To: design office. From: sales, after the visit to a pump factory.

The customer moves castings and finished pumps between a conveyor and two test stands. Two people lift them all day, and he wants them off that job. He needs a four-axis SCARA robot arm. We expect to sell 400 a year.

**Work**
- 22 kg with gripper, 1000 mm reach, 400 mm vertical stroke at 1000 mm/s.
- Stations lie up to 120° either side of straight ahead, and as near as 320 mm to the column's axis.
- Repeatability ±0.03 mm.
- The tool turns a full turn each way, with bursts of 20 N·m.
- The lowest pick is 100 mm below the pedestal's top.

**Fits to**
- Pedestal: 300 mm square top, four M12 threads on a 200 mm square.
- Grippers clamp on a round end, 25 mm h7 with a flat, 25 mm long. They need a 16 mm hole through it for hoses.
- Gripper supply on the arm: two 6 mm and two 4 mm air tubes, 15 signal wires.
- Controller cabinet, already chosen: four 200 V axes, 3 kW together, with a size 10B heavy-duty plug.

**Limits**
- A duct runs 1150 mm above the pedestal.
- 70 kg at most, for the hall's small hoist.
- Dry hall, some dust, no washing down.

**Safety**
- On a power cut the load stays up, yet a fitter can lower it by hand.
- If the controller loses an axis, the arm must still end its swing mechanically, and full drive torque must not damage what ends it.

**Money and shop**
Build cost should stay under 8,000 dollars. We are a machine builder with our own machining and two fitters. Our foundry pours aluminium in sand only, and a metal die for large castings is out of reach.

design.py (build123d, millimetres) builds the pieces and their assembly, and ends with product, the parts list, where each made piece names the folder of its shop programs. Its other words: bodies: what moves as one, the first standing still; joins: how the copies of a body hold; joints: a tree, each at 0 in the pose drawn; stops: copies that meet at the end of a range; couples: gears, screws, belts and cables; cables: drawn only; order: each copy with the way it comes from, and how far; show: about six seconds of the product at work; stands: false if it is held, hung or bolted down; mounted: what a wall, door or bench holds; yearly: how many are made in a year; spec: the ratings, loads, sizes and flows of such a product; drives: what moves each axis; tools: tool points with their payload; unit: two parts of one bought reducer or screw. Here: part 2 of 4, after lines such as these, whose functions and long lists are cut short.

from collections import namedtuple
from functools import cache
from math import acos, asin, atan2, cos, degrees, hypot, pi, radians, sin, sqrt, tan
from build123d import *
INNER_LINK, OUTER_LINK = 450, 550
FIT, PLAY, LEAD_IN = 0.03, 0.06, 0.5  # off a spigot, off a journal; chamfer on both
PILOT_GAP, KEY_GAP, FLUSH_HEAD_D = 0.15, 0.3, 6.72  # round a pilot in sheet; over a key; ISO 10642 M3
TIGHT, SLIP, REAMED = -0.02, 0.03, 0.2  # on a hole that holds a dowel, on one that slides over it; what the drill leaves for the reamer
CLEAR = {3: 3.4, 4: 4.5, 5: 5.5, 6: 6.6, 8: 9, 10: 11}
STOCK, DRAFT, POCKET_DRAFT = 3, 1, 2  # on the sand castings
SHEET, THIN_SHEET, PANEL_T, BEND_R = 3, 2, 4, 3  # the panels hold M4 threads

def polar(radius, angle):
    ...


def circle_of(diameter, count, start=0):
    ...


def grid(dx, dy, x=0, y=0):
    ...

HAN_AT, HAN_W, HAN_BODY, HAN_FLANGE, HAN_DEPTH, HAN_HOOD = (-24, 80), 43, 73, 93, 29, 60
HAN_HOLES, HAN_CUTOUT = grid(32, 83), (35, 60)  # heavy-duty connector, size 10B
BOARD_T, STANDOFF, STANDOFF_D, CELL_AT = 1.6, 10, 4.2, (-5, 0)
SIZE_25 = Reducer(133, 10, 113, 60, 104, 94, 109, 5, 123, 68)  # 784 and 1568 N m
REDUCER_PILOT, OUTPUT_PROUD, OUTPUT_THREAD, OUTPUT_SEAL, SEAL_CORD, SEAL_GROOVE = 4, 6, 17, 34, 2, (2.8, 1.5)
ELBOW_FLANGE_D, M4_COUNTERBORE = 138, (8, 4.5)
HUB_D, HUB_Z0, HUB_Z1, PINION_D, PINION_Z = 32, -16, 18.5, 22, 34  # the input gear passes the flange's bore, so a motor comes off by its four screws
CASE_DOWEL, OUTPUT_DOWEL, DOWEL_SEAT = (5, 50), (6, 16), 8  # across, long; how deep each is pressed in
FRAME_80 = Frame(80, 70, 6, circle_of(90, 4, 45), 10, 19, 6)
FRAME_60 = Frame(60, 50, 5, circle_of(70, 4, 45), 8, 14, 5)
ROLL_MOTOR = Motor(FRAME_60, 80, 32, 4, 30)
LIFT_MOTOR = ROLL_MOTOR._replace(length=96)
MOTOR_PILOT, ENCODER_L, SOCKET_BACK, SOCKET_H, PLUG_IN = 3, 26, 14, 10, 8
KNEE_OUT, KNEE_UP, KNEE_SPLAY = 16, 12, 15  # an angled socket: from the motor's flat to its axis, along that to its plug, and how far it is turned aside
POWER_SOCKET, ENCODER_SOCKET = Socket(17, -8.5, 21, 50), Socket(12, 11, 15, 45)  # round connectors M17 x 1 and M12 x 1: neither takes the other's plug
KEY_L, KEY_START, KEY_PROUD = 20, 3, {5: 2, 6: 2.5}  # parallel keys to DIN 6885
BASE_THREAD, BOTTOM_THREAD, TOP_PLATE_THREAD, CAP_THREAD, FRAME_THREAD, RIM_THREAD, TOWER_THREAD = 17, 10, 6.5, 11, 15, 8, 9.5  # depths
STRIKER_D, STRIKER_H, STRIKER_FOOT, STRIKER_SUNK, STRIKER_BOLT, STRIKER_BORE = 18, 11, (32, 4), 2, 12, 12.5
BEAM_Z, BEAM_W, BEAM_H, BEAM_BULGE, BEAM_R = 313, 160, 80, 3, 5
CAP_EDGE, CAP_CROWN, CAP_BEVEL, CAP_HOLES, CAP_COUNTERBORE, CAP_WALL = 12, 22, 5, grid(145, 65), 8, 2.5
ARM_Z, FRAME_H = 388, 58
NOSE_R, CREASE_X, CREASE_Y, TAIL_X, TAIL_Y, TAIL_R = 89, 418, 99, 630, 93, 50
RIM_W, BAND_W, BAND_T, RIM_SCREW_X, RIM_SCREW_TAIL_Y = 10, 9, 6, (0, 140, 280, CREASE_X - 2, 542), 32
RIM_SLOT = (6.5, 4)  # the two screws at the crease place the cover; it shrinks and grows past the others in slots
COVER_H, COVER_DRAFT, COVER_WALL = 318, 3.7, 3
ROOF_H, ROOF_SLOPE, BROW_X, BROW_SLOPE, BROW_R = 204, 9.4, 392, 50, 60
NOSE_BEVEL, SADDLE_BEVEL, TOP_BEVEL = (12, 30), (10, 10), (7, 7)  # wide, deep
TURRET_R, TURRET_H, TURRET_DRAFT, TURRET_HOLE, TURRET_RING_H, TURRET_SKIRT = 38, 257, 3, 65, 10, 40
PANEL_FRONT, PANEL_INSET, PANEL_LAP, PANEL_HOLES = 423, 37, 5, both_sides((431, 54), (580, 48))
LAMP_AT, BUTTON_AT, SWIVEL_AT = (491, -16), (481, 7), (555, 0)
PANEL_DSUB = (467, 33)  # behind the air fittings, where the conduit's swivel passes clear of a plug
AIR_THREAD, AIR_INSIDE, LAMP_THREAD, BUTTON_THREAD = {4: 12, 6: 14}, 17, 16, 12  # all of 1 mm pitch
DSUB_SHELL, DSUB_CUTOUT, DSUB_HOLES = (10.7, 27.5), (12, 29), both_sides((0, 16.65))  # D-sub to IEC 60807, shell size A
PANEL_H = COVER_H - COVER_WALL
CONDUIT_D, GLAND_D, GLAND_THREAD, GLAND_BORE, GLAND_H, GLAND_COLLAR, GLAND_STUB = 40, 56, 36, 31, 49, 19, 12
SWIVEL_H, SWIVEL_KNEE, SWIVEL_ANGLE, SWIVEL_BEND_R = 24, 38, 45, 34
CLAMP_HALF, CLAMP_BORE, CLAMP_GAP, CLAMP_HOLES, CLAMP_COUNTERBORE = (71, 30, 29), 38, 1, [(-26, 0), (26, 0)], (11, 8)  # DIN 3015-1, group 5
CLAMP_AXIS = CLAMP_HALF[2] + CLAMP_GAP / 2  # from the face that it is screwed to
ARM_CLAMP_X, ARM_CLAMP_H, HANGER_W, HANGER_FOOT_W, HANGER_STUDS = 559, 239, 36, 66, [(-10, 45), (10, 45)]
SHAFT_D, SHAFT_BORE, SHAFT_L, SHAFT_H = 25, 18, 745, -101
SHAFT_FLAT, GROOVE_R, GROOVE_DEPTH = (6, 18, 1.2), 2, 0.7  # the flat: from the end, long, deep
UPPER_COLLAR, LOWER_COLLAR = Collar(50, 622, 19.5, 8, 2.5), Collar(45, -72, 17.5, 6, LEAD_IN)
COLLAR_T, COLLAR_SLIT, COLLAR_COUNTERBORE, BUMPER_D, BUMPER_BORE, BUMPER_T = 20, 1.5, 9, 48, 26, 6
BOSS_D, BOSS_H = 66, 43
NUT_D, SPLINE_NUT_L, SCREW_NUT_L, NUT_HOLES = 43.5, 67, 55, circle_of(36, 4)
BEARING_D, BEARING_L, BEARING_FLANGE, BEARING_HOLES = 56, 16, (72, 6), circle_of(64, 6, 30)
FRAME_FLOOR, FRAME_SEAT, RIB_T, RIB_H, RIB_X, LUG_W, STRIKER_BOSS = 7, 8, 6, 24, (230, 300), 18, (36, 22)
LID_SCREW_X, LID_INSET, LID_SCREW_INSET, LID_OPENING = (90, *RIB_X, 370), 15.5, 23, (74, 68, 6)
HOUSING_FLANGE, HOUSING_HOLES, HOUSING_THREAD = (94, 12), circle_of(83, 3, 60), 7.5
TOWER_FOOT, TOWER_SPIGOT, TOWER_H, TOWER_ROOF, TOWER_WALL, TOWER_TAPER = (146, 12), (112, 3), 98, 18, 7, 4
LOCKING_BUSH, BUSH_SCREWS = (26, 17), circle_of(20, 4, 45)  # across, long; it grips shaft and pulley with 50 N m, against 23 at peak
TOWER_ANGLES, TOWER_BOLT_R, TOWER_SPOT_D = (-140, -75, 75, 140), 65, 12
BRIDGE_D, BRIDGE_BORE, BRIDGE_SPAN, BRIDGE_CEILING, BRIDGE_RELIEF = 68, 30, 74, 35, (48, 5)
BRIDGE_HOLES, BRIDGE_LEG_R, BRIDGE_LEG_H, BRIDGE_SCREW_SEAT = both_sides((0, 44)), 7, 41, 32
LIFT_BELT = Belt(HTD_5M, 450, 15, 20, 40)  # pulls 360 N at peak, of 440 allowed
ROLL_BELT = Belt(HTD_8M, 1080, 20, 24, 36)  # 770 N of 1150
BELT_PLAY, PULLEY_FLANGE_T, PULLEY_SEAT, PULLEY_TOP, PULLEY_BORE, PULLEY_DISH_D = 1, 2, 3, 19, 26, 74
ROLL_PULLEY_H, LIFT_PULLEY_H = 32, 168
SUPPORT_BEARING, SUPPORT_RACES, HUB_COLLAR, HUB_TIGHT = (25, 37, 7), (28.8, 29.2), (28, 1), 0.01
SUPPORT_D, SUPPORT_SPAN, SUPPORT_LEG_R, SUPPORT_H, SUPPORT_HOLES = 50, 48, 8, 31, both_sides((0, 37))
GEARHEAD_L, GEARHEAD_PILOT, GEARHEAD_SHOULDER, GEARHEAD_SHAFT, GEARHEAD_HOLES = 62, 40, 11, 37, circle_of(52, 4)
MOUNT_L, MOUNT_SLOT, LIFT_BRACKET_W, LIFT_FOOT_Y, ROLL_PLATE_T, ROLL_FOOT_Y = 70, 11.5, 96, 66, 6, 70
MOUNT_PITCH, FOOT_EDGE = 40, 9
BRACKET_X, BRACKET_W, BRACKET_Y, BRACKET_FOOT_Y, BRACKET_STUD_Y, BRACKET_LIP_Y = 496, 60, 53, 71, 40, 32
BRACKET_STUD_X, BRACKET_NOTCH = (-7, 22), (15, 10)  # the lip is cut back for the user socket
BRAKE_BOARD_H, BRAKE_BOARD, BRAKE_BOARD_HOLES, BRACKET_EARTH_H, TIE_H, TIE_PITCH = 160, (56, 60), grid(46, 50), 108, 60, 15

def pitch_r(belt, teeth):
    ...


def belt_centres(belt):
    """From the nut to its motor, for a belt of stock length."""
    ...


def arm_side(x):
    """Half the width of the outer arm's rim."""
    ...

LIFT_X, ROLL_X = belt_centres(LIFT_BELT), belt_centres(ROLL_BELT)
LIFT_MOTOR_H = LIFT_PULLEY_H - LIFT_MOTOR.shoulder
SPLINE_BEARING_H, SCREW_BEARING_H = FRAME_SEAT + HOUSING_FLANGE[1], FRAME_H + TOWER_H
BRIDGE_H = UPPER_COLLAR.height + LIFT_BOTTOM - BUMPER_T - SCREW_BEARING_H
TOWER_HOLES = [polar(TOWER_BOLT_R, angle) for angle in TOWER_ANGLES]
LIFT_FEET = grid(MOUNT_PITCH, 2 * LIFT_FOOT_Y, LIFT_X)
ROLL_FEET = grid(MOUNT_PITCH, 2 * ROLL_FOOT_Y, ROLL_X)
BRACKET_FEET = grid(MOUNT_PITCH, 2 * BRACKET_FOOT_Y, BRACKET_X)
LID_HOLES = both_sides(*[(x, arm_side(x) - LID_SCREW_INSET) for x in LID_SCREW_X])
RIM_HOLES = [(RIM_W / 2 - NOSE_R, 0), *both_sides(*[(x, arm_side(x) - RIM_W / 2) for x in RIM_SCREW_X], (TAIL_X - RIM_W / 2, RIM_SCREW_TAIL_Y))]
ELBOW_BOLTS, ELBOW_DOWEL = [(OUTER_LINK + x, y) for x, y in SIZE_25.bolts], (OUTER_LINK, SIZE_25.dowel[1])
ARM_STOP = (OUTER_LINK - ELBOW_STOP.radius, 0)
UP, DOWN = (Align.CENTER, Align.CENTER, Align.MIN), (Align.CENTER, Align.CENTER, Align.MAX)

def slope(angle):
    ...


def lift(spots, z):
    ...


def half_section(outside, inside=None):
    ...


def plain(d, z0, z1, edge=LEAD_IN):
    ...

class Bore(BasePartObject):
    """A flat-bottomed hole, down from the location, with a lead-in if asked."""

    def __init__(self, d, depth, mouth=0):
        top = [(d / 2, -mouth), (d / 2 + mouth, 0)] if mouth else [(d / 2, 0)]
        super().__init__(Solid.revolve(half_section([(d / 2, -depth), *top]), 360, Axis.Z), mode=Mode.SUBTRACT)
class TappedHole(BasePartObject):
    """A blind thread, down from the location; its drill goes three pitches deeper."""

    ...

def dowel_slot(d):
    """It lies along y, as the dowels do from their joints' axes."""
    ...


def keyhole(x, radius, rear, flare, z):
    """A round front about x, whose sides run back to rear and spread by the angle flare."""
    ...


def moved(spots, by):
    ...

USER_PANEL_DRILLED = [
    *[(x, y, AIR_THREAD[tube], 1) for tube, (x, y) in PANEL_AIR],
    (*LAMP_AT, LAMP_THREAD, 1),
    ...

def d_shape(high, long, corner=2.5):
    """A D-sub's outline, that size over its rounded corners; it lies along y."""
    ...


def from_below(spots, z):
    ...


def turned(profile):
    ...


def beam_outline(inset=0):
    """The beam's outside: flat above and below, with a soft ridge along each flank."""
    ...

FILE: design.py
def cap_body(wall=0):
    """The end cap's outside, or with wall its inside: the beam's outline, closed by a shallow arch."""
    half = BEAM_W / 2 + BEAM_BULGE
    arch_r = (half**2 + (CAP_CROWN - CAP_EDGE) ** 2) / (2 * (CAP_CROWN - CAP_EDGE))
    drum = Solid.revolve(half_section(plain(2 * (arch_r - wall), wall - BEAM_H / 2 - 1, BEAM_H / 2 + 1 - wall, CAP_BEVEL + 1 - 0.6 * wall)), 360, Axis.Z)
    with BuildPart() as part:
        extrude(beam_outline(wall), CAP_CROWN + 1, taper=DRAFT)
        add(Pos(0, 0, CAP_CROWN - arch_r) * Rot(90, 0, 0) * drum, mode=Mode.INTERSECT)
        for side in (-1, 1):
            split(bisect_by=Plane((side * (half - 2 * CAP_BEVEL), 0, CAP_EDGE + CAP_BEVEL - 1), z_dir=(side, 0, 1)).offset(-wall), keep=Keep.BOTTOM)
    return part.part


@cache
def cap_halves():
    """The cap with its screw holes but solid, and the room that hollows it."""
    with BuildPart() as solid:
        add(cap_body())
        with Locations(*lift(CAP_HOLES, CAP_WALL)):
            Cone(CAP_COUNTERBORE / 2, CAP_COUNTERBORE / 2 + CAP_CROWN * slope(DRAFT), CAP_CROWN, align=UP, mode=Mode.SUBTRACT)
            Bore(CLEAR[4], CAP_WALL)
    with BuildPart() as room:
        add(cap_body(CAP_WALL))
        with BuildSketch():
            reach = CAP_COUNTERBORE / 2 + CAP_WALL - 0.5
            with Locations(*[(x + 10 * x / abs(x), y + 10 * y / abs(y)) for x, y in CAP_HOLES]):
                RectangleRounded(2 * (10 + reach), 2 * (10 + reach), reach)
        extrude(amount=CAP_CROWN, taper=-DRAFT, mode=Mode.SUBTRACT)
    return solid.part, room.part


def make_end_cap():
    solid, room = cap_halves()
    with BuildPart() as part:
        add(solid)
        add(room, mode=Mode.SUBTRACT)
    return part.part


# ---------------------------------------------------------------- outer arm: frame, cover and panel
def arm_plan(inset, z=0):
    """The outer arm from above: a round nose, flanks that widen to a crease, and a blunt tail."""
    nose = polar(NOSE_R - inset, 90 + degrees(asin((CREASE_Y - NOSE_R) / CREASE_X)))
    crease, tail = (CREASE_X, CREASE_Y - inset), (TAIL_X - inset, arm_side(TAIL_X - inset) - inset)
    with BuildSketch(Plane.XY.offset(z)) as plan:
        with BuildLine():
            ThreePointArc(nose, (inset - NOSE_R, 0), (nose[0], -nose[1]))
            Polyline(*[(x, -y) for x, y in (nose, crease, tail)], tail, crease, nose)
        make_face()
        fillet(plan.vertices().group_by(Axis.X)[-1], TAIL_R - inset)
    return plan.sketch


def tray_plan(grow, z):
    """The frame's hollow from above, with a lug from the wall to each screw of the tower, the lid and the brackets."""
    lugs = [(spot, angle, LUG_W + 4) for spot, angle in zip(TOWER_HOLES, TOWER_ANGLES)]
    lugs += [((x, y), 90 if y > 0 else -90, LUG_W - 2) for x, y in LIFT_FEET + ROLL_FEET + BRACKET_FEET + LID_HOLES]
    with BuildSketch() as plan:
        add(arm_plan(RIM_W + grow))
        smooth = [Vector(v) for v in plan.vertices()]
        for spot, angle, wide in lugs:
            with Locations(Pos(*spot) * Rot(0, 0, angle) * Pos(20, 0)):
                SlotCenterToCenter(40, wide + 2 * grow, mode=Mode.SUBTRACT)
        on_wall = arm_plan(RIM_W + grow).wire()
        roots = plan.vertices().filter_by(lambda v: on_wall.distance_to(v) < 1e-3 and min((Vector(v) - s).length for s in smooth) > 0.1)
        fillet(roots, 5.5 - grow)
    return plan.sketch.moved(Pos(0, 0, z))


@cache
def frame_casting():
    """The outer arm's frame as cast: an open, ribbed tray with stock on both faces and on the two seats."""
    top, deep = FRAME_H + STOCK, FRAME_H + STOCK - FRAME_FLOOR
    with BuildPart() as tray:
        extrude(tray_plan(0, top), deep, dir=(0, 0, -1), taper=POCKET_DRAFT)
        fillet(tray.faces().sort_by(Axis.Z)[0].edges(), 3)
    with BuildPart() as part:
        extrude(arm_plan(0, -STOCK), top + STOCK, dir=(0, 0, 1), taper=DRAFT)
        add(tray.part, mode=Mode.SUBTRACT)
        for x in RIB_X:
            with BuildSketch(Plane.XZ):
                with Locations((x, 1)):
                    Trapezoid(RIB_T + 2, RIB_H - 1, 90 - POCKET_DRAFT, align=(Align.CENTER, Align.MIN))
            extrude(amount=arm_side(x) - RIM_W / 2, both=True)
        for x, d in ((0, HOUSING_FLANGE[0]), (OUTER_LINK, ELBOW_FLANGE_D)):
            with Locations((x, 0, FRAME_FLOOR - 1)):
                Cone(d / 2 + 1, d / 2 - 1, FRAME_SEAT + STOCK - FRAME_FLOOR, align=UP)
        with Locations((*ARM_STOP, FRAME_FLOOR - 1)):
            Cone(STRIKER_BOSS[0] / 2, STRIKER_BOSS[0] / 2 - 5, STRIKER_BOSS[1] - FRAME_FLOOR + 1, align=UP)
    return part.part


def make_frame():
    with BuildPart() as part:
        add(frame_casting())
        Box(1400, 300, FRAME_H, align=UP, mode=Mode.INTERSECT)
        for x, seat, bore in ((0, HOUSING_FLANGE[0], BOSS_D), (OUTER_LINK, ELBOW_FLANGE_D, SIZE_25.body_d)):
            with Locations((x, 0, FRAME_SEAT)):
                Cylinder(seat / 2 + 1, FRAME_H, align=UP, mode=Mode.SUBTRACT)
                Bore(bore, FRAME_SEAT, LEAD_IN)
        with Locations((0, 0, FRAME_H)):
            Bore(TOWER_SPIGOT[0], TOWER_SPIGOT[1] + 1, LEAD_IN)
        with Locations(*lift(HOUSING_HOLES, FRAME_SEAT)):
            Bore(5, FRAME_SEAT)
        with Locations(*lift(ELBOW_BOLTS, FRAME_SEAT)):
            Bore(CLEAR[SIZE_25.bolt], FRAME_SEAT)
        extrude(Pos(*ELBOW_DOWEL) * dowel_slot(CASE_DOWEL[0]), FRAME_SEAT, mode=Mode.SUBTRACT)
        with Locations(*from_below([ARM_STOP], 0)):
            Bore(STRIKER_FOOT[0], STRIKER_SUNK)
            Bore(STRIKER_BOLT, STRIKER_BOSS[1])
        with Locations(*lift(TOWER_HOLES, FRAME_H)):
            TappedHole(6, FRAME_THREAD)
        with Locations(*lift(LIFT_FEET + ROLL_FEET + BRACKET_FEET + LID_HOLES, FRAME_H)):
            TappedHole(5, FRAME_THREAD)
        with Locations(*lift(RIM_HOLES, FRAME_H)):
            TappedHole(3, RIM_THREAD)
    return part.part


def make_frame_lid():
    """Closes the frame to a box between tower and roll drive, so that a swing with the shaft down doesn't twist it."""
    with BuildPart() as part:
        with BuildSketch() as outline:
            add(arm_plan(LID_INSET))
            split(bisect_by=Plane.YZ.offset(LID_SCREW_X[0] - FOOT_EDGE))
            split(bisect_by=Plane.YZ.offset(LID_SCREW_X[-1] + FOOT_EDGE), keep=Keep.BOTTOM)
            fillet(outline.vertices(), 4)
            with Locations((LIFT_X, 0)):
                RectangleRounded(*LID_OPENING, mode=Mode.SUBTRACT)
            with Locations(*LID_HOLES, *LIFT_FEET):
                Circle(CLEAR[5] / 2, mode=Mode.SUBTRACT)
        extrude(amount=SHEET, dir=(0, 0, 1))
    return part.part


def cover_inset(z, wall=0):
    """How far the cover's wall stands inside the rim at that height."""
    return RIM_W + 0.3 + wall + (z - FRAME_H - COVER_WALL) * slope(COVER_DRAFT)


def roof_line(wall):
    """The roof along the middle: a long ramp, a rounded saddle, a steep brow and a flat top. Each place is (x, z, slope)."""
    ramp = lambda x: ROOF_H + x * slope(ROOF_SLOPE) - wall / cos(radians(ROOF_SLOPE))
    top, brow = COVER_H - wall, BROW_X + wall * slope(BROW_SLOPE / 2)
    foot = (top - brow * slope(BROW_SLOPE) - ramp(0)) / (slope(ROOF_SLOPE) - slope(BROW_SLOPE))
    radius, middle = BROW_R + wall, (ROOF_SLOPE + BROW_SLOPE) / 2
    dx, dz = polar(radius / cos(radians(middle - ROOF_SLOPE)), 90 + middle)
    saddle = [(foot + dx + radius * sin(radians(a)), ramp(foot) + dz - radius * cos(radians(a)), a) for a in (ROOF_SLOPE, middle, BROW_SLOPE)]
    return [(0, ramp(0), 0), *saddle, (brow, top, BROW_SLOPE / 2), (CREASE_X, top, 0), (TAIL_X - TAIL_R, top, 0)]


def bevel_outline(wall, t, z=None):
    """A line right round the bevel between wall and roof: t is 0 on the wall and 1 on the roof. With z, its plan at that height."""
    side = []
    for (x, h, angle), (wide, deep) in zip(roof_line(wall), [NOSE_BEVEL, *[SADDLE_BEVEL] * 3, *[TOP_BEVEL] * 3]):
        across, down = polar(deep - 0.5 * wall, angle - 90)
        low = Vector(x + across, arm_side(x + across) - cover_inset(h + down, wall), h + down)
        side.append(low + Vector(-across, 0.5 * wall - wide, -down) * t)
    nose = Vector(-side[0].Y, 0, side[0].Z - side[0].Y * slope(ROOF_SLOPE))
    r = TAIL_R - (arm_side(TAIL_X - TAIL_R) - side[-1].Y)
    tail = [side[-1] + Vector(*polar(r, angle)) - Vector(0, r) for angle in (45, 0)]
    far = [Vector(p.X, p.Y, p.Z if z is None else z) for p in (nose, *side, *tail)]
    near = [Vector(p.X, -p.Y, p.Z) for p in far]
    flank = lambda p: [Edge.make_line(*p[1:3]), Edge.make_spline(p[2:5], parameters=[0, 0.5, 1]), *(Edge.make_line(*p[k:k + 2]) for k in (4, 5, 6)), Edge.make_three_point_arc(*p[7:10])]
    return Wire([Edge.make_three_point_arc(near[1], far[0], far[1]), *flank(far), Edge.make_line(far[9], near[9]), *flank(near)[::-1]])


@cache
def cover_body(wall=0):
    """The cover's outside, or with wall its inside."""
    (x0, z0, _), *saddle, brow, _, _ = roof_line(wall)
    front, rear = -NOSE_R, TAIL_X
    with BuildSketch(Plane.XZ) as side:
        with BuildLine():
            ThreePointArc(*[p[:2] for p in saddle])
            Polyline(saddle[2][:2], brow[:2], (rear, brow[1]), (rear, 0), (front, 0), (front, z0 + front * slope(ROOF_SLOPE)), saddle[0][:2])
        make_face()
    bevel = Solid.make_loft([bevel_outline(wall, -3.5, 0), bevel_outline(wall, -0.8), bevel_outline(wall, 1.4), bevel_outline(wall, 1.4, COVER_H + 30)], ruled=True)
    with BuildPart() as part:
        loft([arm_plan(cover_inset(z, wall), z) for z in (FRAME_H, COVER_H + 5)], ruled=True)
        extrude(side.sketch, CREASE_Y, both=True, mode=Mode.INTERSECT)
        add(bevel, mode=Mode.INTERSECT)
        with Locations((0, 0, TURRET_H - wall)):
            Cone(TURRET_R - wall + 80 * slope(TURRET_DRAFT), TURRET_R - wall, 80, align=DOWN)
    return part.part


def panel_plan(inset):
    with BuildSketch() as plan:
        add(arm_plan(PANEL_INSET + inset))
        split(bisect_by=Plane.YZ.offset(PANEL_FRONT + inset))
        fillet(plan.vertices().group_by(Axis.X)[0], 4)
    return plan.sketch


@cache
def cover_solid():
    """The cover with its rim and openings, before it is hollowed."""
    with BuildSketch(Plane.XY.offset(PANEL_H)) as opening:
        add(panel_plan(PANEL_LAP))
        with Locations(*[(x + 4 * (1 if x > BRACKET_X else -1), y + 4 * y / abs(y)) for x, y in PANEL_HOLES]):  # ears for the screws
            RectangleRounded(19, 19, 5.5, mode=Mode.SUBTRACT)
        with Locations(*PANEL_HOLES):
            Circle(CLEAR[4] / 2)
    with BuildPart() as part:
        add(cover_body())
        extrude(arm_plan(0, FRAME_H), COVER_WALL, dir=(0, 0, 1))
        extrude(opening.sketch, COVER_WALL, dir=(0, 0, 1), mode=Mode.SUBTRACT)
        with Locations((0, 0, TURRET_H)):
            Bore(TURRET_HOLE, COVER_WALL)
        with BuildSketch(Plane.XY.offset(FRAME_H)):
            with Locations(*[(x, y) for x, y in RIM_HOLES if x == RIM_SCREW_X[3]]):
                Circle(CLEAR[3] / 2)
            with Locations(*[(x, y) for x, y in RIM_HOLES if x != RIM_SCREW_X[3]]):
                SlotOverall(*RIM_SLOT)
        extrude(amount=COVER_WALL, mode=Mode.SUBTRACT)
    return part.part


def make_cover():
    with BuildPart() as part:
        add(cover_solid())
        add(cover_body(COVER_WALL), mode=Mode.SUBTRACT)
    return part.part


def rim_band_blank():
    with BuildSketch() as blank:
        add(arm_plan(0))
        add(arm_plan(BAND_W), mode=Mode.SUBTRACT)
    return blank.sketch


def make_rim_band():
    """Clamps the cover's rim to the frame."""
    with BuildPart() as part:
        extrude(rim_band_blank(), BAND_T, dir=(0, 0, 1))
        with Locations(*lift(RIM_HOLES, BAND_T)):
            Bore(CLEAR[3], BAND_T)
    return part.part


TURRET_RING = (  # its skirt keeps fingers from the belts
    [(TURRET_HOLE / 2 - 0.15, -TURRET_SKIRT, LEAD_IN), (TURRET_HOLE / 2 - 0.15, 0), (TURRET_R, 0), (TURRET_R, TURRET_RING_H, 5)],
    [(28.5, -TURRET_SKIRT), (28.5, 1), (29.5, 1), (29.5, 5), (30.5, 5), (30.5, TURRET_RING_H, LEAD_IN)],
)


def make_turret_ring():
    return turned(TURRET_RING)


def user_panel_blank():
    with BuildSketch() as blank:
        add(panel_plan(0))
        with Locations(SWIVEL_AT):
            Circle(GLAND_THREAD / 2 + 0.25, mode=Mode.SUBTRACT)
        add(Pos(*PANEL_DSUB) * d_shape(*DSUB_CUTOUT), mode=Mode.SUBTRACT)
    return blank.sketch


def make_user_panel():
    with BuildPart() as part:
        extrude(user_panel_blank(), PANEL_T, dir=(0, 0, 1))
        for x, y, d, _ in USER_PANEL_DRILLED:
            with Locations((x, y, PANEL_T)):
                Bore(d, PANEL_T)
    return part.part


def bent_strip(path):
    """The section of a bent sheet, from its middle line (y, z)."""
    with BuildSketch(Plane.YZ) as section:
        with BuildLine():
            FilletPolyline(*path, radius=BEND_R + SHEET / 2)
        trace(line_width=SHEET)
    return section.sketch


BRACKET_H = PANEL_H - PANEL_T - FRAME_H
BRACKET_DRILLED = [*[(x, z, STANDOFF_D) for x, z in moved(BRAKE_BOARD_HOLES, (0, BRAKE_BOARD_H))], (0, BRACKET_EARTH_H, 4)]
TIE_SLOT, TIE_HOLES = (8, 3.5), [(side * (TIE_PITCH + 2) / 2, TIE_H) for side in (-1, 1)]


def make_panel_bracket():
    """A Z that carries the user panel, the brake board and the harness; it stands on the +y side."""
    y, foot, top = BRACKET_Y + SHEET / 2, BRACKET_FOOT_Y + FOOT_EDGE, BRACKET_H - SHEET / 2
    with BuildPart() as part:
        extrude(bent_strip([(foot, SHEET / 2), (y, SHEET / 2), (y, top), (BRACKET_LIP_Y, top)]), BRACKET_W / 2, both=True)
        with Locations(*[(x, BRACKET_FOOT_Y, SHEET) for x in (-MOUNT_PITCH / 2, MOUNT_PITCH / 2)]):
            Bore(CLEAR[5], SHEET)
        with Locations((-BRACKET_W / 2, BRACKET_Y, BRACKET_H)):
            Box(2 * BRACKET_NOTCH[0], BRACKET_W, 2 * BRACKET_NOTCH[1], mode=Mode.SUBTRACT)
        with Locations(*[(x, BRACKET_STUD_Y, BRACKET_H) for x in BRACKET_STUD_X]):
            Bore(CLEAR[4], SHEET)
        with BuildSketch(Plane.XZ.offset(-BRACKET_Y)):
            with Locations(*TIE_HOLES):
                SlotOverall(*TIE_SLOT, rotation=90)
            for x, z, d in BRACKET_DRILLED:
                with Locations((x, z)):
                    Circle(d / 2)
        extrude(amount=-SHEET, mode=Mode.SUBTRACT)
    return part.part


HANGER_H = PANEL_H - PANEL_T - ARM_CLAMP_H


def hanger_web(top):
    """A T that stands on its head, up to that height above the clamp's screws."""
    with BuildSketch() as web:
        RectangleRounded(HANGER_FOOT_W, CLAMP_HALF[1], BEND_R)
        Rectangle(HANGER_W, top, align=(Align.CENTER, Align.MIN))
    return web.sketch


def make_harness_bracket():
    """Hangs under the user panel, and holds the harness clamp under the swivel; origin in the middle of the clamp."""
    y, top, lip, face = CLAMP_AXIS + SHEET / 2, HANGER_H - SHEET / 2, HANGER_STUDS[0][1] + FOOT_EDGE, Plane.XZ.offset(-CLAMP_AXIS)
    with BuildPart() as part:
        extrude(bent_strip([(y, 0), (y, top), (lip, top)]), HANGER_W / 2, both=True)
        extrude(face * hanger_web(HANGER_H / 2), -SHEET)
        with Locations(*[face.location * Pos(*spot) for spot in CLAMP_HOLES]):
            Bore(6, SHEET)
        with Locations(*lift(HANGER_STUDS, HANGER_H)):
            Bore(CLEAR[4], SHEET)
    return part.part


SPLINE_HOUSING = (
    [(BOSS_D / 2 - FIT / 2, -BOSS_H - FRAME_SEAT, 1.5), (BOSS_D / 2 - FIT / 2, 0), (HOUSING_FLANGE[0] / 2, 0, LEAD_IN), (HOUSING_FLANGE[0] / 2, HOUSING_FLANGE[1], LEAD_IN)],
    [(SHAFT_D / 2 + 1.5, -BOSS_H - FRAME_SEAT, LEAD_IN), (SHAFT_D / 2 + 1.5, -BOSS_H - 2), (BEARING_D / 2 - 2, -BOSS_H - 2), (BEARING_D / 2 - 2, -6), (BEARING_D / 2, -6), (BEARING_D / 2, HOUSING_FLANGE[1], LEAD_IN)],
)


def make_spline_housing():
    with BuildPart() as part:
        revolve(half_section(*SPLINE_HOUSING), Axis.Z)
        with Locations(*lift(HOUSING_HOLES, HOUSING_FLANGE[1])):
            Bore(CLEAR[5], HOUSING_FLANGE[1])
        with Locations(*lift(BEARING_HOLES, HOUSING_FLANGE[1])):
            TappedHole(4, HOUSING_THREAD)
    return part.part


@cache
def tower_casting():
    """A tapered bell on a foot ring as cast, and its sand core with a print at each end."""
    (foot_d, foot_t), stock = TOWER_FOOT, STOCK - 1
    outer = lambda z: TOWER_SPIGOT[0] / 2 - (z - foot_t) * slope(TOWER_TAPER)
    low, ledge, roof, high, seat = -TOWER_SPIGOT[1] - stock, foot_t + stock, TOWER_H - TOWER_ROOF, TOWER_H + stock, BEARING_D / 2 - STOCK
    with BuildPart() as bell:
        with BuildSketch(Plane.XZ) as section:
            Polygon((0, low), (foot_d / 2, low), (foot_d / 2 - (ledge - low) * slope(POCKET_DRAFT), ledge), (outer(ledge), ledge), (outer(high), high), (0, high), align=None)
            fillet(section.vertices().sort_by_distance((outer(ledge), ledge))[0], 3)
        revolve(axis=Axis.Z)
    with BuildPart() as core:
        with BuildSketch(Plane.XZ) as section:
            mouth, throat = outer(low) - TOWER_WALL, outer(roof) - TOWER_WALL
            Polygon((0, low - 25), (mouth - 2, low - 25), (mouth, low), (throat, roof), (seat, roof), (seat - 2, high + 20), (0, high + 20), align=None)
            fillet(section.vertices().sort_by_distance((throat, roof))[0], 3)
        revolve(axis=Axis.Z)
    return bell.part, core.part


def make_nut_tower():
    """Carries the screw nut's bearing over the spline nut; the lift belt runs above it, in the open."""
    spigot, low = (TOWER_SPIGOT[0] - FIT) / 2, -TOWER_SPIGOT[1]
    bell, core = tower_casting()
    with BuildPart() as part:
        add(bell)
        add(core, mode=Mode.SUBTRACT)
        with Locations((0, 0, low)):
            Cylinder(TOWER_FOOT[0], TOWER_H - low, align=UP, mode=Mode.INTERSECT)
        revolve(half_section([(TOWER_FOOT[0], low), (TOWER_FOOT[0], 0)], [(spigot - LEAD_IN, low), (spigot, low + LEAD_IN), (spigot, 0)]), Axis.Z, mode=Mode.SUBTRACT)
        with Locations((0, 0, TOWER_H)):
            Bore(BEARING_D, TOWER_ROOF, LEAD_IN)
        with Locations(*lift(BEARING_HOLES + BRIDGE_HOLES, TOWER_H)):
            TappedHole(4, TOWER_THREAD)
        with Locations(*lift(TOWER_HOLES, TOWER_FOOT[1])):
            Cylinder(TOWER_SPOT_D / 2, 4, align=UP, mode=Mode.SUBTRACT)
            Bore(CLEAR[6], TOWER_FOOT[1])
    return part.part


def oval_flange(d, leg_r, legs):
    """A boss's circle, drawn out to a leg at each side."""
    leg_y = legs[1][1]
    angle = degrees(asin((d / 2 - leg_r) / leg_y))
    (ax, ay), (bx, by) = polar(d / 2, angle), polar(leg_r, angle)
    with BuildSketch() as plan:
        with BuildLine():
            for s in (1, -1):
                ThreePointArc((s * ax, -s * ay), (s * d / 2, 0), (s * ax, s * ay))
                Line((s * ax, s * ay), (s * bx, s * (leg_y + by)))
                ThreePointArc((s * bx, s * (leg_y + by)), (0, s * (leg_y + leg_r)), (-s * bx, s * (leg_y + by)))
                Line((-s * bx, s * (leg_y + by)), (-s * ax, s * ay))
        make_face()
    return plan.sketch


def bridge_plan():
    return oval_flange(BRIDGE_D, BRIDGE_LEG_R, BRIDGE_HOLES)


def make_stop_bridge():
    """Stands on the tower astride the lift pulley, so that the upper collar lands on a bumper that doesn't turn."""
    with BuildPart() as part:
        extrude(bridge_plan(), BRIDGE_LEG_H, dir=(0, 0, 1))
        Cylinder(BRIDGE_D / 2, BRIDGE_H, align=UP)
        Box(BRIDGE_D + 2, BRIDGE_SPAN, BRIDGE_CEILING, align=UP, mode=Mode.SUBTRACT)
        with Locations(*from_below([(0, 0)], BRIDGE_CEILING)):
            Bore(*BRIDGE_RELIEF)
        with Locations((0, 0, BRIDGE_H)):
            Bore(BRIDGE_BORE, BRIDGE_H, LEAD_IN)
        with Locations(*lift(BRIDGE_HOLES, BRIDGE_LEG_H)):
            Bore(CLEAR[4], BRIDGE_LEG_H)
            Bore(M4_COUNTERBORE[0], BRIDGE_LEG_H - BRIDGE_SCREW_SEAT)
    return part.part


def tip_r(belt, teeth):
    return pitch_r(belt, teeth) - belt.tooth.pitch_line


def flange_d(belt, teeth):
    """A pulley's flanges stand past the belt's back."""
    return round(2 * (tip_r(belt, teeth) + belt.tooth.back + 1.5))


def face_w(belt):
    return belt.width + 2 * BELT_PLAY


def toothed(belt, teeth):
    """A pulley's section: each groove has a round root, flanks that open outward, and rounded tips."""
    tooth, r = belt.tooth, tip_r(belt, teeth)
    groove = keyhole(0, tooth.root_r, tooth.depth, tooth.flank, 0)
    with BuildSketch() as section:
        Circle(r)
        with PolarLocations(r - tooth.depth + tooth.root_r, teeth):
            add(groove, mode=Mode.SUBTRACT)
        fillet(section.vertices().filter_by(lambda v: hypot(v.X, v.Y) > r - 0.01), tooth.tip_r)
    return section.sketch


def nut_pulley_profile(belt):
    """The blank with its lower flange; origin at the mouth of the nut's seat. A wide one is dished over the bearing's screws."""
    r, teeth_z = tip_r(belt, belt.nut_teeth), PULLEY_TOP - face_w(belt)
    low = teeth_z - PULLEY_FLANGE_T
    dish = [(PULLEY_DISH_D / 2, low, LEAD_IN), (PULLEY_DISH_D / 2, 0)] if low < 0 else []
    outside = [*plain(flange_d(belt, belt.nut_teeth), low, teeth_z), (r, teeth_z), (r, PULLEY_TOP, 0.2)]
    return outside, [*dish, (NUT_D / 2, 0, LEAD_IN), (NUT_D / 2, PULLEY_SEAT), (PULLEY_BORE / 2, PULLEY_SEAT), (PULLEY_BORE / 2, PULLEY_TOP, LEAD_IN)]


def cut_teeth(belt, teeth, z):
    """What the grooves take from a pulley's face, upward from z."""
    with BuildSketch(Plane.XY.offset(z)) as waste:
        Circle(flange_d(belt, teeth) / 2 + 1)
        add(toothed(belt, teeth), mode=Mode.SUBTRACT)
    return Solid.extrude(waste.sketch.face(), (0, 0, face_w(belt)))


def nut_pulley(belt):
    with BuildPart() as part:
        revolve(half_section(*nut_pulley_profile(belt)), Axis.Z)
        add(cut_teeth(belt, belt.nut_teeth, PULLEY_TOP - face_w(belt)), mode=Mode.SUBTRACT)
        with Locations(*lift(NUT_HOLES, PULLEY_TOP)):
            Bore(CLEAR[5], PULLEY_TOP)
    return part.part


def make_lift_pulley():
    return nut_pulley(LIFT_BELT)


def make_roll_pulley():
    return nut_pulley(ROLL_BELT)


def pulley_flange(belt):
    """A nut pulley's upper flange; the pulley's own screws hold it."""
    with BuildPart() as part:
        with BuildSketch():
            Circle(flange_d(belt, belt.nut_teeth) / 2)
            Circle(PULLEY_BORE / 2, mode=Mode.SUBTRACT)
            with Locations(*NUT_HOLES):
                Circle(CLEAR[5] / 2, mode=Mode.SUBTRACT)
        extrude(amount=PULLEY_FLANGE_T)
    return part.part


def make_lift_pulley_flange():
    return pulley_flange(LIFT_BELT)


def make_roll_pulley_flange():
    return pulley_flange(ROLL_BELT)


LIFT_BRACKET_H = LIFT_MOTOR_H - FRAME_H


def make_lift_bracket():
    """A hat that the lift motor hangs in; it slides on the lid, in its slots, to tension the belt."""
    leg, foot, top = (LIFT_BRACKET_W + SHEET) / 2, LIFT_FOOT_Y + FOOT_EDGE, LIFT_BRACKET_H - SHEET / 2
    with BuildPart() as part:
        extrude(bent_strip([(foot, SHEET / 2), (leg, SHEET / 2), (leg, top), (-leg, top), (-leg, SHEET / 2), (-foot, SHEET / 2)]), MOUNT_L / 2, both=True)
        with BuildSketch():
            with Locations(*grid(MOUNT_PITCH, 2 * LIFT_FOOT_Y)):
                SlotOverall(MOUNT_SLOT, CLEAR[5])
            Circle(FRAME_60.pilot_d / 2 + PILOT_GAP)
            with Locations(*FRAME_60.bolts, *SUPPORT_HOLES):
                Circle(FRAME_60.bolt / 2)
        extrude(amount=LIFT_BRACKET_H, mode=Mode.SUBTRACT)
    return part.part


def pulley_h(belt):
    """Of a motor's pulley, over its flanges."""
    return face_w(belt) + 2 * PULLEY_FLANGE_T


HUB_SEAT = pulley_h(LIFT_BELT) + HUB_COLLAR[1]
SUPPORT_CEILING = LIFT_MOTOR.shoulder + HUB_SEAT - SHEET


def support_plan():
    return oval_flange(SUPPORT_D, SUPPORT_LEG_R, SUPPORT_HOLES)

def make_lift_support():
    """Stands on the lift bracket astride the belt. The bearing centres it before its screws are drawn tight, and floats in its bore."""
    with BuildPart() as part:
        extrude(support_plan(), SUPPORT_H, dir=(0, 0, 1))
        Box(SUPPORT_D + 2, SUPPORT_SPAN, SUPPORT_CEILING, align=UP, mode=Mode.SUBTRACT)
        with Locations(*from_below([(0, 0)], SUPPORT_CEILING)):
            Bore(SUPPORT_BEARING[1], SUPPORT_H, LEAD_IN)
        with Locations(*lift(SUPPORT_HOLES, SUPPORT_H)):
            Bore(CLEAR[5], SUPPORT_H)
    return part.part


def roll_plate_blank():
    with BuildSketch() as blank:
        RectangleRounded(MOUNT_L, 2 * (ROLL_FOOT_Y + FOOT_EDGE), 6)
        Circle(GEARHEAD_PILOT / 2 + PILOT_GAP, mode=Mode.SUBTRACT)
        with Locations(*grid(MOUNT_PITCH, 2 * ROLL_FOOT_Y)):
            SlotOverall(MOUNT_SLOT, CLEAR[5], mode=Mode.SUBTRACT)
    return blank.sketch


def make_roll_plate():
    """Carries the gearhead, and slides on its slots to tension the belt."""
    with BuildPart() as part:
        extrude(roll_plate_blank(), ROLL_PLATE_T)
        with Locations(*lift(GEARHEAD_HOLES, ROLL_PLATE_T)):
            Bore(CLEAR[5], ROLL_PLATE_T)
    return part.part


def collar_profile(size):
    return plain(size.d, 0, COLLAR_T, 0.8), [(SHAFT_D / 2, 0, LEAD_IN), (SHAFT_D / 2, COLLAR_T, size.mouth)]


def collar(size):
    """A clamp collar, slit toward -x; the screw's head lies on the +y side."""
    with BuildPart() as part:
        revolve(half_section(*collar_profile(size)), Axis.Z)
        with Locations(Pos(-size.screw_y, size.seat, COLLAR_T / 2) * Rot(-90, 0, 0)):
            Cylinder(COLLAR_COUNTERBORE / 2, size.d, align=UP, mode=Mode.SUBTRACT)
            Bore(CLEAR[5], size.seat)
            Bore(5, size.d)
        Box(size.d, COLLAR_SLIT, COLLAR_T, align=(Align.MAX, Align.CENTER, Align.MIN), mode=Mode.SUBTRACT)
    return part.part


def make_upper_collar():
    return collar(UPPER_COLLAR)


def make_lower_collar():
    return collar(LOWER_COLLAR)


def make_bumper():
    with BuildPart() as part:
        with BuildSketch():
            Circle(BUMPER_D / 2)
            Circle(BUMPER_BORE / 2, mode=Mode.SUBTRACT)
        extrude(amount=BUMPER_T)
    return part.part


# ---------------------------------------------------------------- bought units, to catalogue sizes
def key_top(frame):
    return frame.shaft_d / 2 + KEY_PROUD[frame.key]


def hub_keyway(frame, z0, z1):
    return Solid.make_box(key_top(frame) + KEY_GAP, frame.key, z1 - z0, Plane((0, -frame.key / 2, z0)))


def races(size, r):
    """The reducer's two main bearings, as ridges on a wall of that radius."""
    return [(r + out, z + up) for z in (10, size.length - OUTPUT_PROUD - 12) for out, up in ((0, -4), (4, 0), (0, 4))]


def seal_groove(bore, z0):
    return half_section([(bore / 2 + SEAL_GROOVE[0] - 0.1, z0), (bore / 2 + SEAL_GROOVE[0] - 0.1, z0 + SEAL_GROOVE[1])], [(bore / 2 - 0.1, z0), (bore / 2 - 0.1, z0 + SEAL_GROOVE[1])])


def reducer_case(size, dowel_fit):
    """The pin ring, with the outer races and the lip seal."""
    top, pilot, body, r = size.length - OUTPUT_PROUD, (size.pilot_d - FIT) / 2, (size.body_d - FIT) / 2, (size.output_d + PLAY) / 2
    outside = [(pilot, -REDUCER_PILOT, LEAD_IN), (pilot, 0), *plain(size.flange_d - FIT, 0, size.flange_h), (body, size.flange_h), (body, top, 1)]
    with BuildPart() as part:
        revolve(half_section(outside, [(r, -REDUCER_PILOT), *races(size, r), (r, top)]), Axis.Z)
        revolve(seal_groove(size.seal, 0), Axis.Z, mode=Mode.SUBTRACT)
        for spots, d in ((size.bolts, CLEAR[size.bolt]), ([size.dowel], CASE_DOWEL[0] + dowel_fit), (size.flange_screws, 4)):
            with Locations(*lift(spots, size.flange_h)):
                Bore(d, size.flange_h)
    return part.part


def reducer_carrier(size):
    """The output flange, with the inner races, the cranks and the cycloid discs."""
    r, hub, pinion = (size.output_d - FIT) / 2, HUB_D / 2 + 2, PINION_D / 2 + 0.5
    with BuildPart() as part:
        revolve(half_section([(r, 0), *races(size, r), (r, size.length, LEAD_IN)], [(hub, 0), (hub, HUB_Z1 + 2), (pinion, HUB_Z1 + 2, 1), (pinion, size.length)]), Axis.Z)
        revolve(seal_groove(OUTPUT_SEAL, size.length - SEAL_GROOVE[1]), Axis.Z, mode=Mode.SUBTRACT)
        with Locations(*lift(size.output_bolts, size.length)):
            Bore(10, OUTPUT_THREAD)
        with Locations((*size.output_dowel, size.length)):
            Bore(OUTPUT_DOWEL[0] + TIGHT, DOWEL_SEAT)
    return part.part


def input_gear():
    """Keyed to the motor's shaft, and drawn against its shoulder by one screw."""
    floor = HUB_Z1 + 1
    outside = [(HUB_D / 2, HUB_Z0, LEAD_IN), (HUB_D / 2, floor, 1), (PINION_D / 2, floor), (PINION_D / 2, PINION_Z, 1)]
    inside = [(FRAME_80.shaft_d / 2, HUB_Z0, LEAD_IN), (FRAME_80.shaft_d / 2, HUB_Z1), (CLEAR[6] / 2, HUB_Z1), (CLEAR[6] / 2, PINION_Z)]
    with BuildPart() as part:
        revolve(half_section(outside, inside), Axis.Z)
        add(hub_keyway(FRAME_80, HUB_Z0, HUB_Z1 - 4), mode=Mode.SUBTRACT)
    return part.part


def journal(frame):
    return frame.shaft_d + 3


def motor_body(frame, z0, z1):
    """The square body, relieved at its corners for the mounting screws."""
    notch = abs(frame.bolts[0][0]) - frame.bolt - 0.2
    with BuildSketch(Plane.XY.offset(z0)) as outline:
        Rectangle(frame.side, 2 * notch)
        Rectangle(2 * notch, frame.side)
        fillet(outline.vertices().filter_by(lambda v: max(abs(v.X), abs(v.Y)) < notch + 1), frame.bolt)
    return Solid.extrude(outline.sketch.face(), (0, 0, z1 - z0))


def socket_root(motor, socket):
    return Pos(motor.frame.side / 2, socket.y, SOCKET_BACK - motor.length)


def socket_seat(motor, socket):
    """Where the plug's nut ends, on the socket's axis; an angled socket points past the encoder."""
    if motor.angled:
        return socket_root(motor, socket) * Pos(KNEE_OUT, 0) * Rot(180 + KNEE_SPLAY * socket.y / abs(socket.y), 0, 0) * Pos(0, 0, KNEE_UP)
    return socket_root(motor, socket) * Pos(SOCKET_H - PLUG_IN, 0) * Rot(0, 90, 0)


def plug_insert(socket, gap=0):
    """The contact carrier, with the flat that keys it."""
    r = socket.thread / 2 - 2 - gap
    with BuildSketch() as insert:
        Circle(r)
        split(bisect_by=Plane.YZ.offset(r - 1), keep=Keep.BOTTOM)
    return insert.sketch


def motor_stator(motor):
    frame = motor.frame
    with BuildPart() as part:
        add(motor_body(frame, -motor.length, 0))
        with BuildSketch():
            RectangleRounded(frame.side, frame.side, frame.side / 12)
            with Locations(*frame.bolts):
                Circle(CLEAR[frame.bolt] / 2, mode=Mode.SUBTRACT)
        extrude(amount=-frame.flange)
        revolve(half_section([((frame.pilot_d - FIT) / 2, 0), ((frame.pilot_d - FIT) / 2, MOTOR_PILOT, LEAD_IN)]), Axis.Z)
        with Locations((0, 0, MOTOR_PILOT)):
            Bore(journal(frame) + PLAY, motor.length + MOTOR_PILOT)
        with Locations((0, 0, -18)):
            Bore(frame.side * 0.55, motor.length - 36)
        for socket in (POWER_SOCKET, ENCODER_SOCKET):
            seat = socket_seat(motor, socket)
            if motor.angled:
                with Locations(socket_root(motor, socket) * Rot(0, 90, 0)):
                    Cylinder(socket.thread / 2 + 1, KNEE_OUT + socket.thread / 2 + 1, align=UP)
            with Locations(seat * Pos(0, 0, PLUG_IN)):
                Cylinder(socket.thread / 2, PLUG_IN + KNEE_UP, align=DOWN)
            extrude(seat * plug_insert(socket), PLUG_IN, dir=Plane(seat).z_dir, mode=Mode.SUBTRACT)
    return part.part


def key_seat(frame, shoulder):
    """Where the key lies: in a shaft along z, toward +x."""
    return Pos(key_top(frame) - frame.key, 0, shoulder + KEY_START + KEY_L / 2) * Rot(0, 90, 0)


def parallel_key(frame):
    with BuildPart() as part:
        with BuildSketch():
            SlotOverall(KEY_L, frame.key)
        extrude(amount=frame.key)
    return part.part


def motor_rotor(motor):
    """Shaft, magnets, and the stub that carries the brake's disc and the encoder's."""
    frame, tail = motor.frame, -motor.length - motor.brake - 12
    j, drum, shaft = journal(frame) / 2, frame.side * 0.275 - 0.5, (frame.shaft_d - FIT / 2) / 2
    outside = [(j, tail), (j, 18 + PLAY - motor.length), (drum, 18 + PLAY - motor.length), (drum, -18 - PLAY), (j, -18 - PLAY), (j, motor.shoulder), (shaft, motor.shoulder), (shaft, motor.shaft, LEAD_IN)]
    with BuildPart() as part:
        revolve(half_section(outside), Axis.Z)
        add(key_seat(frame, motor.shoulder) * parallel_key(frame), mode=Mode.SUBTRACT)
        if frame is FRAME_80:
            with Locations((0, 0, motor.shaft)):
                Bore(6, 15)
    return part.part


def motor_brake(motor):
    with BuildPart() as part:
        add(motor_body(motor.frame, -motor.brake, 0))
        Bore(journal(motor.frame) + 1, motor.brake)
    return part.part


def encoder(frame):
    with BuildPart() as part:
        revolve(half_section([(frame.side / 2 - 5, -ENCODER_L, 3), (frame.side / 2 - 5, 0)]), Axis.Z)
        Bore(frame.side - 30, ENCODER_L - 10)
    return part.part


def motor_plug(socket):
    """A round plug whose nut screws onto its socket."""
    with BuildPart() as part:
        revolve(half_section([*plain(socket.nut_d, 0, PLUG_IN + 4), (socket.thread / 2, PLUG_IN + 4), (socket.thread / 2, socket.plug_l, 2)]), Axis.Z)
        with Locations(*from_below([(0, 0)], 0)):
            Bore(socket.thread, PLUG_IN)
        extrude(Pos(0, 0, 1) * plug_insert(socket, PLAY), PLUG_IN - 1, dir=(0, 0, 1))
    return part.part


SET_SCREW_SEAT = Pos(key_top(FRAME_60), 0, pulley_h(LIFT_BELT) / 2) * Rot(0, 90, 0)  # in the lift motor's pulley, on the key


def motor_pulley(belt):
    """A stock pulley with both flanges."""
    with BuildPart() as part:
        revolve(half_section(plain(flange_d(belt, belt.motor_teeth), 0, pulley_h(belt))), Axis.Z)
        add(cut_teeth(belt, belt.motor_teeth, PULLEY_FLANGE_T), mode=Mode.SUBTRACT)
    return part.part


def make_lift_motor_pulley():
    """With a keyway and a set screw; its hub is the support bearing's seat."""
    top, collar, hub = HUB_SEAT + SUPPORT_BEARING[2], HUB_COLLAR[0] / 2, (SUPPORT_BEARING[0] + HUB_TIGHT) / 2
    with BuildPart() as part:
        add(motor_pulley(LIFT_BELT))
        revolve(half_section([(collar, pulley_h(LIFT_BELT)), (collar, HUB_SEAT), (hub, HUB_SEAT), (hub, top, LEAD_IN)]), Axis.Z)
        with Locations(*from_below([(0, 0)], 0)):
            Bore(FRAME_60.shaft_d, top, LEAD_IN)
        add(hub_keyway(FRAME_60, 0, top), mode=Mode.SUBTRACT)
        with Locations(SET_SCREW_SEAT):
            Cylinder(2, tip_r(LIFT_BELT, LIFT_BELT.motor_teeth), align=UP, mode=Mode.SUBTRACT)
    return part.part


BUSH_SEAT = pulley_h(ROLL_BELT) - LOCKING_BUSH[1] - 3  # the heads of its screws end flush with the pulley


def make_roll_motor_pulley():
    """Centred on the gearhead's shaft, and counterbored for the locking bush."""
    with BuildPart() as part:
        add(motor_pulley(ROLL_BELT))
        with Locations(*from_below([(0, 0)], 0)):
            Bore(FRAME_60.shaft_d, pulley_h(ROLL_BELT), LEAD_IN)
        with Locations((0, 0, pulley_h(ROLL_BELT))):
            Bore(LOCKING_BUSH[0], pulley_h(ROLL_BELT) - BUSH_SEAT, LEAD_IN)
    return part.part


def make_locking_bush():
    """Two slit cones, which four screws draw into each other; drawn as one, tightened."""
    d, length = LOCKING_BUSH
    with BuildPart() as part:
        revolve(half_section(plain(d + 2 * HUB_TIGHT, 0, length), plain(FRAME_60.shaft_d - FIT / 2 - 2 * HUB_TIGHT, 0, length)), Axis.Z)
        Box(d, 1, length, align=(Align.MIN, Align.CENTER, Align.MIN), mode=Mode.SUBTRACT)
        with Locations(*lift(BUSH_SCREWS, length)):
            add(cap_screw(3, 12))
    return part.part


def support_rings():
    """The inner and the outer ring of the bearing."""
    (bore, d, width), (inner, outer) = SUPPORT_BEARING, SUPPORT_RACES
    return tube_piece(inner, bore, width), turned((plain(d, 0, width, 0.3), [(outer / 2, 0), (outer / 2, width)]))


def make_gearhead_housing():
    """Origin in the middle of the output face, output toward +z."""
    with BuildPart() as part:
        Cylinder(FRAME_60.side / 2, GEARHEAD_L, align=DOWN)
        with BuildSketch(Plane.XY.offset(-GEARHEAD_L)):
            RectangleRounded(FRAME_60.side, FRAME_60.side, FRAME_60.side / 12)
        extrude(amount=18)
        revolve(half_section([((GEARHEAD_PILOT - FIT) / 2, 0), ((GEARHEAD_PILOT - FIT) / 2, MOTOR_PILOT, LEAD_IN)]), Axis.Z)
        room = [(FRAME_60.pilot_d / 2, -GEARHEAD_L), (FRAME_60.pilot_d / 2, 4 - GEARHEAD_L), (15, 4 - GEARHEAD_L), (15, -28), (22, -28), (22, -14), ((journal(FRAME_60) + PLAY) / 2, -14), ((journal(FRAME_60) + PLAY) / 2, MOTOR_PILOT)]
        revolve(half_section(room), Axis.Z, mode=Mode.SUBTRACT)
        with Locations(*GEARHEAD_HOLES, *[Pos(x, y, -GEARHEAD_L) * Rot(180, 0, 0) for x, y in FRAME_60.bolts]):
            Bore(5, 12)
    return part.part


def make_gearhead_carrier():
    j, shaft = journal(FRAME_60) / 2, (FRAME_60.shaft_d - FIT / 2) / 2
    with BuildPart() as part:
        revolve(half_section([(21.5, PLAY - 28), (21.5, -14 - PLAY), (j, -14 - PLAY), (j, GEARHEAD_SHOULDER), (shaft, GEARHEAD_SHOULDER), (shaft, GEARHEAD_SHAFT, LEAD_IN)]), Axis.Z)
        with Locations((0, 0, -17)):
            Bore(10 + PLAY, 11)
    return part.part


def make_gearhead_sun():
    low = ROLL_MOTOR.shoulder - GEARHEAD_L
    with BuildPart() as part:
        revolve(half_section([(15 - PLAY, low), (15 - PLAY, -28), (5, -28), (5, -18)]), Axis.Z)
        with Locations(Pos(0, 0, low) * Rot(180, 0, 0)):
            Bore(FRAME_60.shaft_d, 27, LEAD_IN)
        add(hub_keyway(FRAME_60, low, low + 27), mode=Mode.SUBTRACT)
    return part.part


GROOVES = circle_of(SHAFT_D + 2 * (GROOVE_R - GROOVE_DEPTH), 4, 45)


def make_shaft():
    """The hollow shaft with its straight ball grooves, and the flat of the tool end; the helical groove is left out."""
    with BuildPart() as part:
        revolve(half_section(plain(SHAFT_D - FIT / 2, 0, SHAFT_L, 0.8), plain(SHAFT_BORE, 0, SHAFT_L)), Axis.Z)
        with Locations(*GROOVES):
            Cylinder(GROOVE_R, SHAFT_L, align=UP, mode=Mode.SUBTRACT)
        with Locations((0, -SHAFT_D / 2, SHAFT_FLAT[0])):
            Box(SHAFT_D, 2 * SHAFT_FLAT[2], SHAFT_FLAT[1], align=UP, mode=Mode.SUBTRACT)
    return part.part


def make_nut_bearing():
    """The flanged outer ring of a nut's double-row bearing; origin under the flange."""
    r, (flange_d, flange_t) = NUT_D / 2 + PLAY, BEARING_FLANGE
    outside = [((BEARING_D - FIT) / 2, -BEARING_L, LEAD_IN), ((BEARING_D - FIT) / 2, 0), (flange_d / 2, 0), (flange_d / 2, flange_t, LEAD_IN)]
    with BuildPart() as part:
        revolve(half_section(outside, [(r, -BEARING_L), (r, -12), (r + 3, -12), (r + 3, 2), (r, 2), (r, flange_t)]), Axis.Z)
        with Locations(*lift(BEARING_HOLES, flange_t)):
            Bore(CLEAR[4], flange_t)
    return part.part


def rotary_nut(length, top):
    """A nut with its bearing's inner race; the pulley is screwed to its top."""
    r, low = (NUT_D - FIT) / 2, top - length
    outside = [(r, low, LEAD_IN), (r, PLAY - 12), (r + 3, PLAY - 12), (r + 3, 2 - PLAY), (r, 2 - PLAY), (r, top, LEAD_IN)]
    with BuildPart() as part:
        revolve(half_section(outside, plain(SHAFT_D + PLAY, low, top)), Axis.Z)
        with Locations(*lift(NUT_HOLES, top)):
            Bore(5, 11)
    return part.part


SPLINE_NUT_TOP = ROLL_PULLEY_H + PULLEY_SEAT - SPLINE_BEARING_H
SCREW_NUT_TOP = LIFT_PULLEY_H + PULLEY_SEAT - SCREW_BEARING_H


def make_spline_nut():
    with BuildPart() as part:
        add(rotary_nut(SPLINE_NUT_L, SPLINE_NUT_TOP))
        with Locations(*lift(GROOVES, SPLINE_NUT_TOP - SPLINE_NUT_L + 4)):  # the rows of balls
            Cylinder(GROOVE_R - FIT, SPLINE_NUT_L - 20, align=UP)
    return part.part


def make_screw_nut():
    return rotary_nut(SCREW_NUT_L, SCREW_NUT_TOP)


def timing_belt(belt):
    """From the nut to its motor, drawn without its teeth."""
    def loop(grow):
        big, small, centres = tip_r(belt, belt.nut_teeth) + grow, tip_r(belt, belt.motor_teeth) + grow, belt_centres(belt)
        angle = degrees(acos((big - small) / centres))
        (ax, ay), (bx, by) = polar(big, angle), polar(small, angle)
        with BuildSketch() as outline:
            with BuildLine():
                ThreePointArc((ax, ay), (-big, 0), (ax, -ay))
                Line((ax, -ay), (centres + bx, -by))
                ThreePointArc((centres + bx, -by), (centres + small, 0), (centres + bx, by))
                Line((centres + bx, by), (ax, ay))
            make_face()
        return outline.sketch

    with BuildPart() as part:
        extrude(loop(belt.tooth.back), belt.width, dir=(0, 0, -1))
        extrude(loop(0.01), belt.width, dir=(0, 0, -1), mode=Mode.SUBTRACT)
    return part.part


# ---------------------------------------------------------------- bought fittings; origin on the panel's face
def gland_nut(z0, z1):
    """The ribbed nut that grips the conduit."""
    with BuildPart() as part:
        outside = [(GLAND_D / 2 - 1, z0), (GLAND_D / 2 - 1, z1 - 24), (GLAND_D / 2, z1 - 24), (GLAND_D / 2, z1, 5)]
        revolve(half_section(outside, [(GLAND_BORE / 2, z0), (GLAND_BORE / 2, z1 - 20), (CONDUIT_D / 2 + 0.5, z1 - 20), (CONDUIT_D / 2 + 0.5, z1)]), Axis.Z)
        with Locations((0, 0, z1 - 24)):
            with PolarLocations(GLAND_D / 2, 24):
                Box(2.4, 3, 24, align=UP, mode=Mode.SUBTRACT)
    return part.part


def swivel_seat(top):
    """The bore of a fitting's fixed half, with the race that its turning half runs in."""
    return [(GLAND_BORE / 2, -GLAND_STUB, 1), (GLAND_BORE / 2, top - 12), (22.5, top - 12), (22.5, top - 5), (20, top - 5), (20, top)]


NECK_R = 20 - 2 * PLAY


def swivel_neck(top, end):
    """The outside of the turning half, from that race up to end."""
    return [(NECK_R + 2.5, top - 12 + PLAY), (NECK_R + 2.5, top - 5 - PLAY), (NECK_R, top - 5 - PLAY), (NECK_R, end)]


def make_base_gland():
    return turned(([(GLAND_THREAD / 2, -GLAND_STUB, LEAD_IN), (GLAND_THREAD / 2, 0), (25, 0), (25, GLAND_COLLAR)], swivel_seat(GLAND_COLLAR)))


def make_gland_nut():
    """It turns in the base gland, so that the shoulder doesn't wring the conduit."""
    foot = GLAND_COLLAR + 2 * PLAY
    with BuildPart() as part:
        revolve(half_section(swivel_neck(GLAND_COLLAR, foot)), Axis.Z)
        with Locations((0, 0, foot)):
            Bore(GLAND_BORE, foot)
        add(gland_nut(foot, GLAND_H))
    return part.part


def make_swivel_base():
    outside = [(GLAND_THREAD / 2, -GLAND_STUB, LEAD_IN), (GLAND_THREAD / 2, 0), (GLAND_D / 2 + 1, 0), (GLAND_D / 2 + 1, SWIVEL_H, 3)]
    with BuildPart() as part:
        revolve(half_section(outside, swivel_seat(SWIVEL_H)), Axis.Z)
        with PolarLocations(GLAND_D / 2 + 4, 6, 30):  # spanner flats
            Box(9, 30, 8, align=UP, mode=Mode.SUBTRACT)
    return part.part


KNEE = Pos(0, 0, SWIVEL_KNEE) * Rot(0, SWIVEL_ANGLE, 0)


def make_swivel_elbow():
    lead = SWIVEL_BEND_R * slope(SWIVEL_ANGLE / 2)
    bend = Axis((SWIVEL_BEND_R, 0, SWIVEL_KNEE - lead), (0, 1, 0))
    start = Plane.XY.offset(SWIVEL_KNEE - lead)
    with BuildSketch(start) as round_neck:
        Circle(NECK_R)
    with BuildSketch(start) as square_neck:
        Rectangle(42, 40)
    with BuildSketch(start) as passage:
        Circle(GLAND_BORE / 2)
    with BuildPart() as part:
        revolve(half_section(swivel_neck(SWIVEL_H, SWIVEL_KNEE - lead)), Axis.Z)
        revolve(round_neck.sketch, bend, SWIVEL_ANGLE)
        add(Solid.revolve(square_neck.sketch.face(), SWIVEL_ANGLE - 10, bend).rotate(bend, 4))
        add(KNEE * gland_nut(lead, GLAND_H))
        revolve(passage.sketch, bend, SWIVEL_ANGLE, mode=Mode.SUBTRACT)
        with Locations((0, 0, SWIVEL_KNEE - lead)):
            Bore(GLAND_BORE, SWIVEL_KNEE)
    return part.part


def hexagon_nut(d, flats, high):
    with BuildPart() as part:
        with BuildSketch():
            RegularPolygon(flats / 2, 6, major_radius=False)
            Circle(d / 2, mode=Mode.SUBTRACT)
        extrude(amount=high)
    return part.part


def air_fitting(tube):
    """A push-in bulkhead union."""
    thread, body, high = AIR_THREAD[tube] / 2, tube / 2 + 4, 21 - tube / 2
    outside = [(thread, -AIR_INSIDE, LEAD_IN), (thread, 0), (body - 0.5, 0), (body - 0.5, high - 5, 1), (body - 2, high - 5), (body - 2, high - 2.5), (body, high - 2.5), (body, high, LEAD_IN)]
    with BuildPart() as part:
        revolve(half_section(outside, [(tube / 2, -AIR_INSIDE), (tube / 2, high)]), Axis.Z)
        add(hexagon_nut(tube, AIR_THREAD[tube] + 3, 4))
    return part.part


def make_lamp():
    with BuildPart() as part:
        revolve(half_section([(13.5, 0), (13.5, 4, LEAD_IN), (12.5, 4), (12.5, 5), (13.5, 5), (13.5, 15)]), Axis.Z)  # a bezel, and the dome over it
        fillet(part.faces().sort_by(Axis.Z)[-1].edges(), 8)
        Cylinder(LAMP_THREAD / 2, AIR_INSIDE, align=DOWN)
    return part.part


def make_release_button():
    with BuildPart() as part:
        revolve(half_section([(BUTTON_THREAD / 2, -AIR_INSIDE), (BUTTON_THREAD / 2, 0), (7, 0), (7, 2.5, LEAD_IN), (4.5, 2.5), (4.5, 7, 1.5)]), Axis.Z)
    return part.part


def make_dsub():
    with BuildPart() as part:
        with BuildSketch():
            RectangleRounded(12.5, 39.2, 1)
            with Locations(*DSUB_HOLES):
                Circle(3.1 / 2, mode=Mode.SUBTRACT)
        extrude(amount=1)
        extrude(d_shape(7.9, 24.7), 6.5, dir=(0, 0, 1))
        extrude(d_shape(*DSUB_SHELL), 10, dir=(0, 0, -1))
        with Locations(*[(-1.42 if k % 2 else 1.42, (k - 7) * 1.38, 6.5) for k in range(15)]):
            Bore(1.1, 4)
    return part.part


def make_jack_post():
    """Holds a D-sub on its panel, and takes the locking screw of its plug."""
    with BuildPart() as part:
        with BuildSketch():
            RegularPolygon(5 / 2, 6, major_radius=False)
        extrude(amount=5)
        Cylinder(3 / 2, 6, align=DOWN)
        with Locations((0, 0, 5)):
            Bore(2.8, 4)
    return part.part


def make_connector_housing():
    """The bulkhead housing with its insert and its two locking levers."""
    with BuildPart() as part:
        with BuildSketch():
            RectangleRounded(HAN_W, HAN_FLANGE, 4)
            with Locations(*HAN_HOLES):
                Circle(CLEAR[4] / 2, mode=Mode.SUBTRACT)
        extrude(amount=4)
        with BuildSketch():
            RectangleRounded(HAN_W, HAN_BODY, 5)
        extrude(amount=HAN_DEPTH)
        Box(HAN_CUTOUT[0] - 2, HAN_CUTOUT[1] - 2, 12, align=DOWN)
        for side in (-1, 1):
            with BuildSketch(Plane.YZ.offset(side * HAN_W / 2)):
                Polygon((8, 8), (18, 6), (HAN_BODY / 2 + 2, 16), (HAN_BODY / 2 + 2, 30), (24, 46), (14, 46), (8, 24), align=None)
                with Locations((19, HAN_DEPTH + 11)):
                    Circle(3, mode=Mode.SUBTRACT)
                mirror(about=Plane.YZ)
            extrude(amount=side * 2.5)
            with Locations(*[(side * HAN_W / 2, y, 14) for y in (-14, 14)]):
                Cylinder(3.5, 9, rotation=(0, 90, 0))
    return part.part
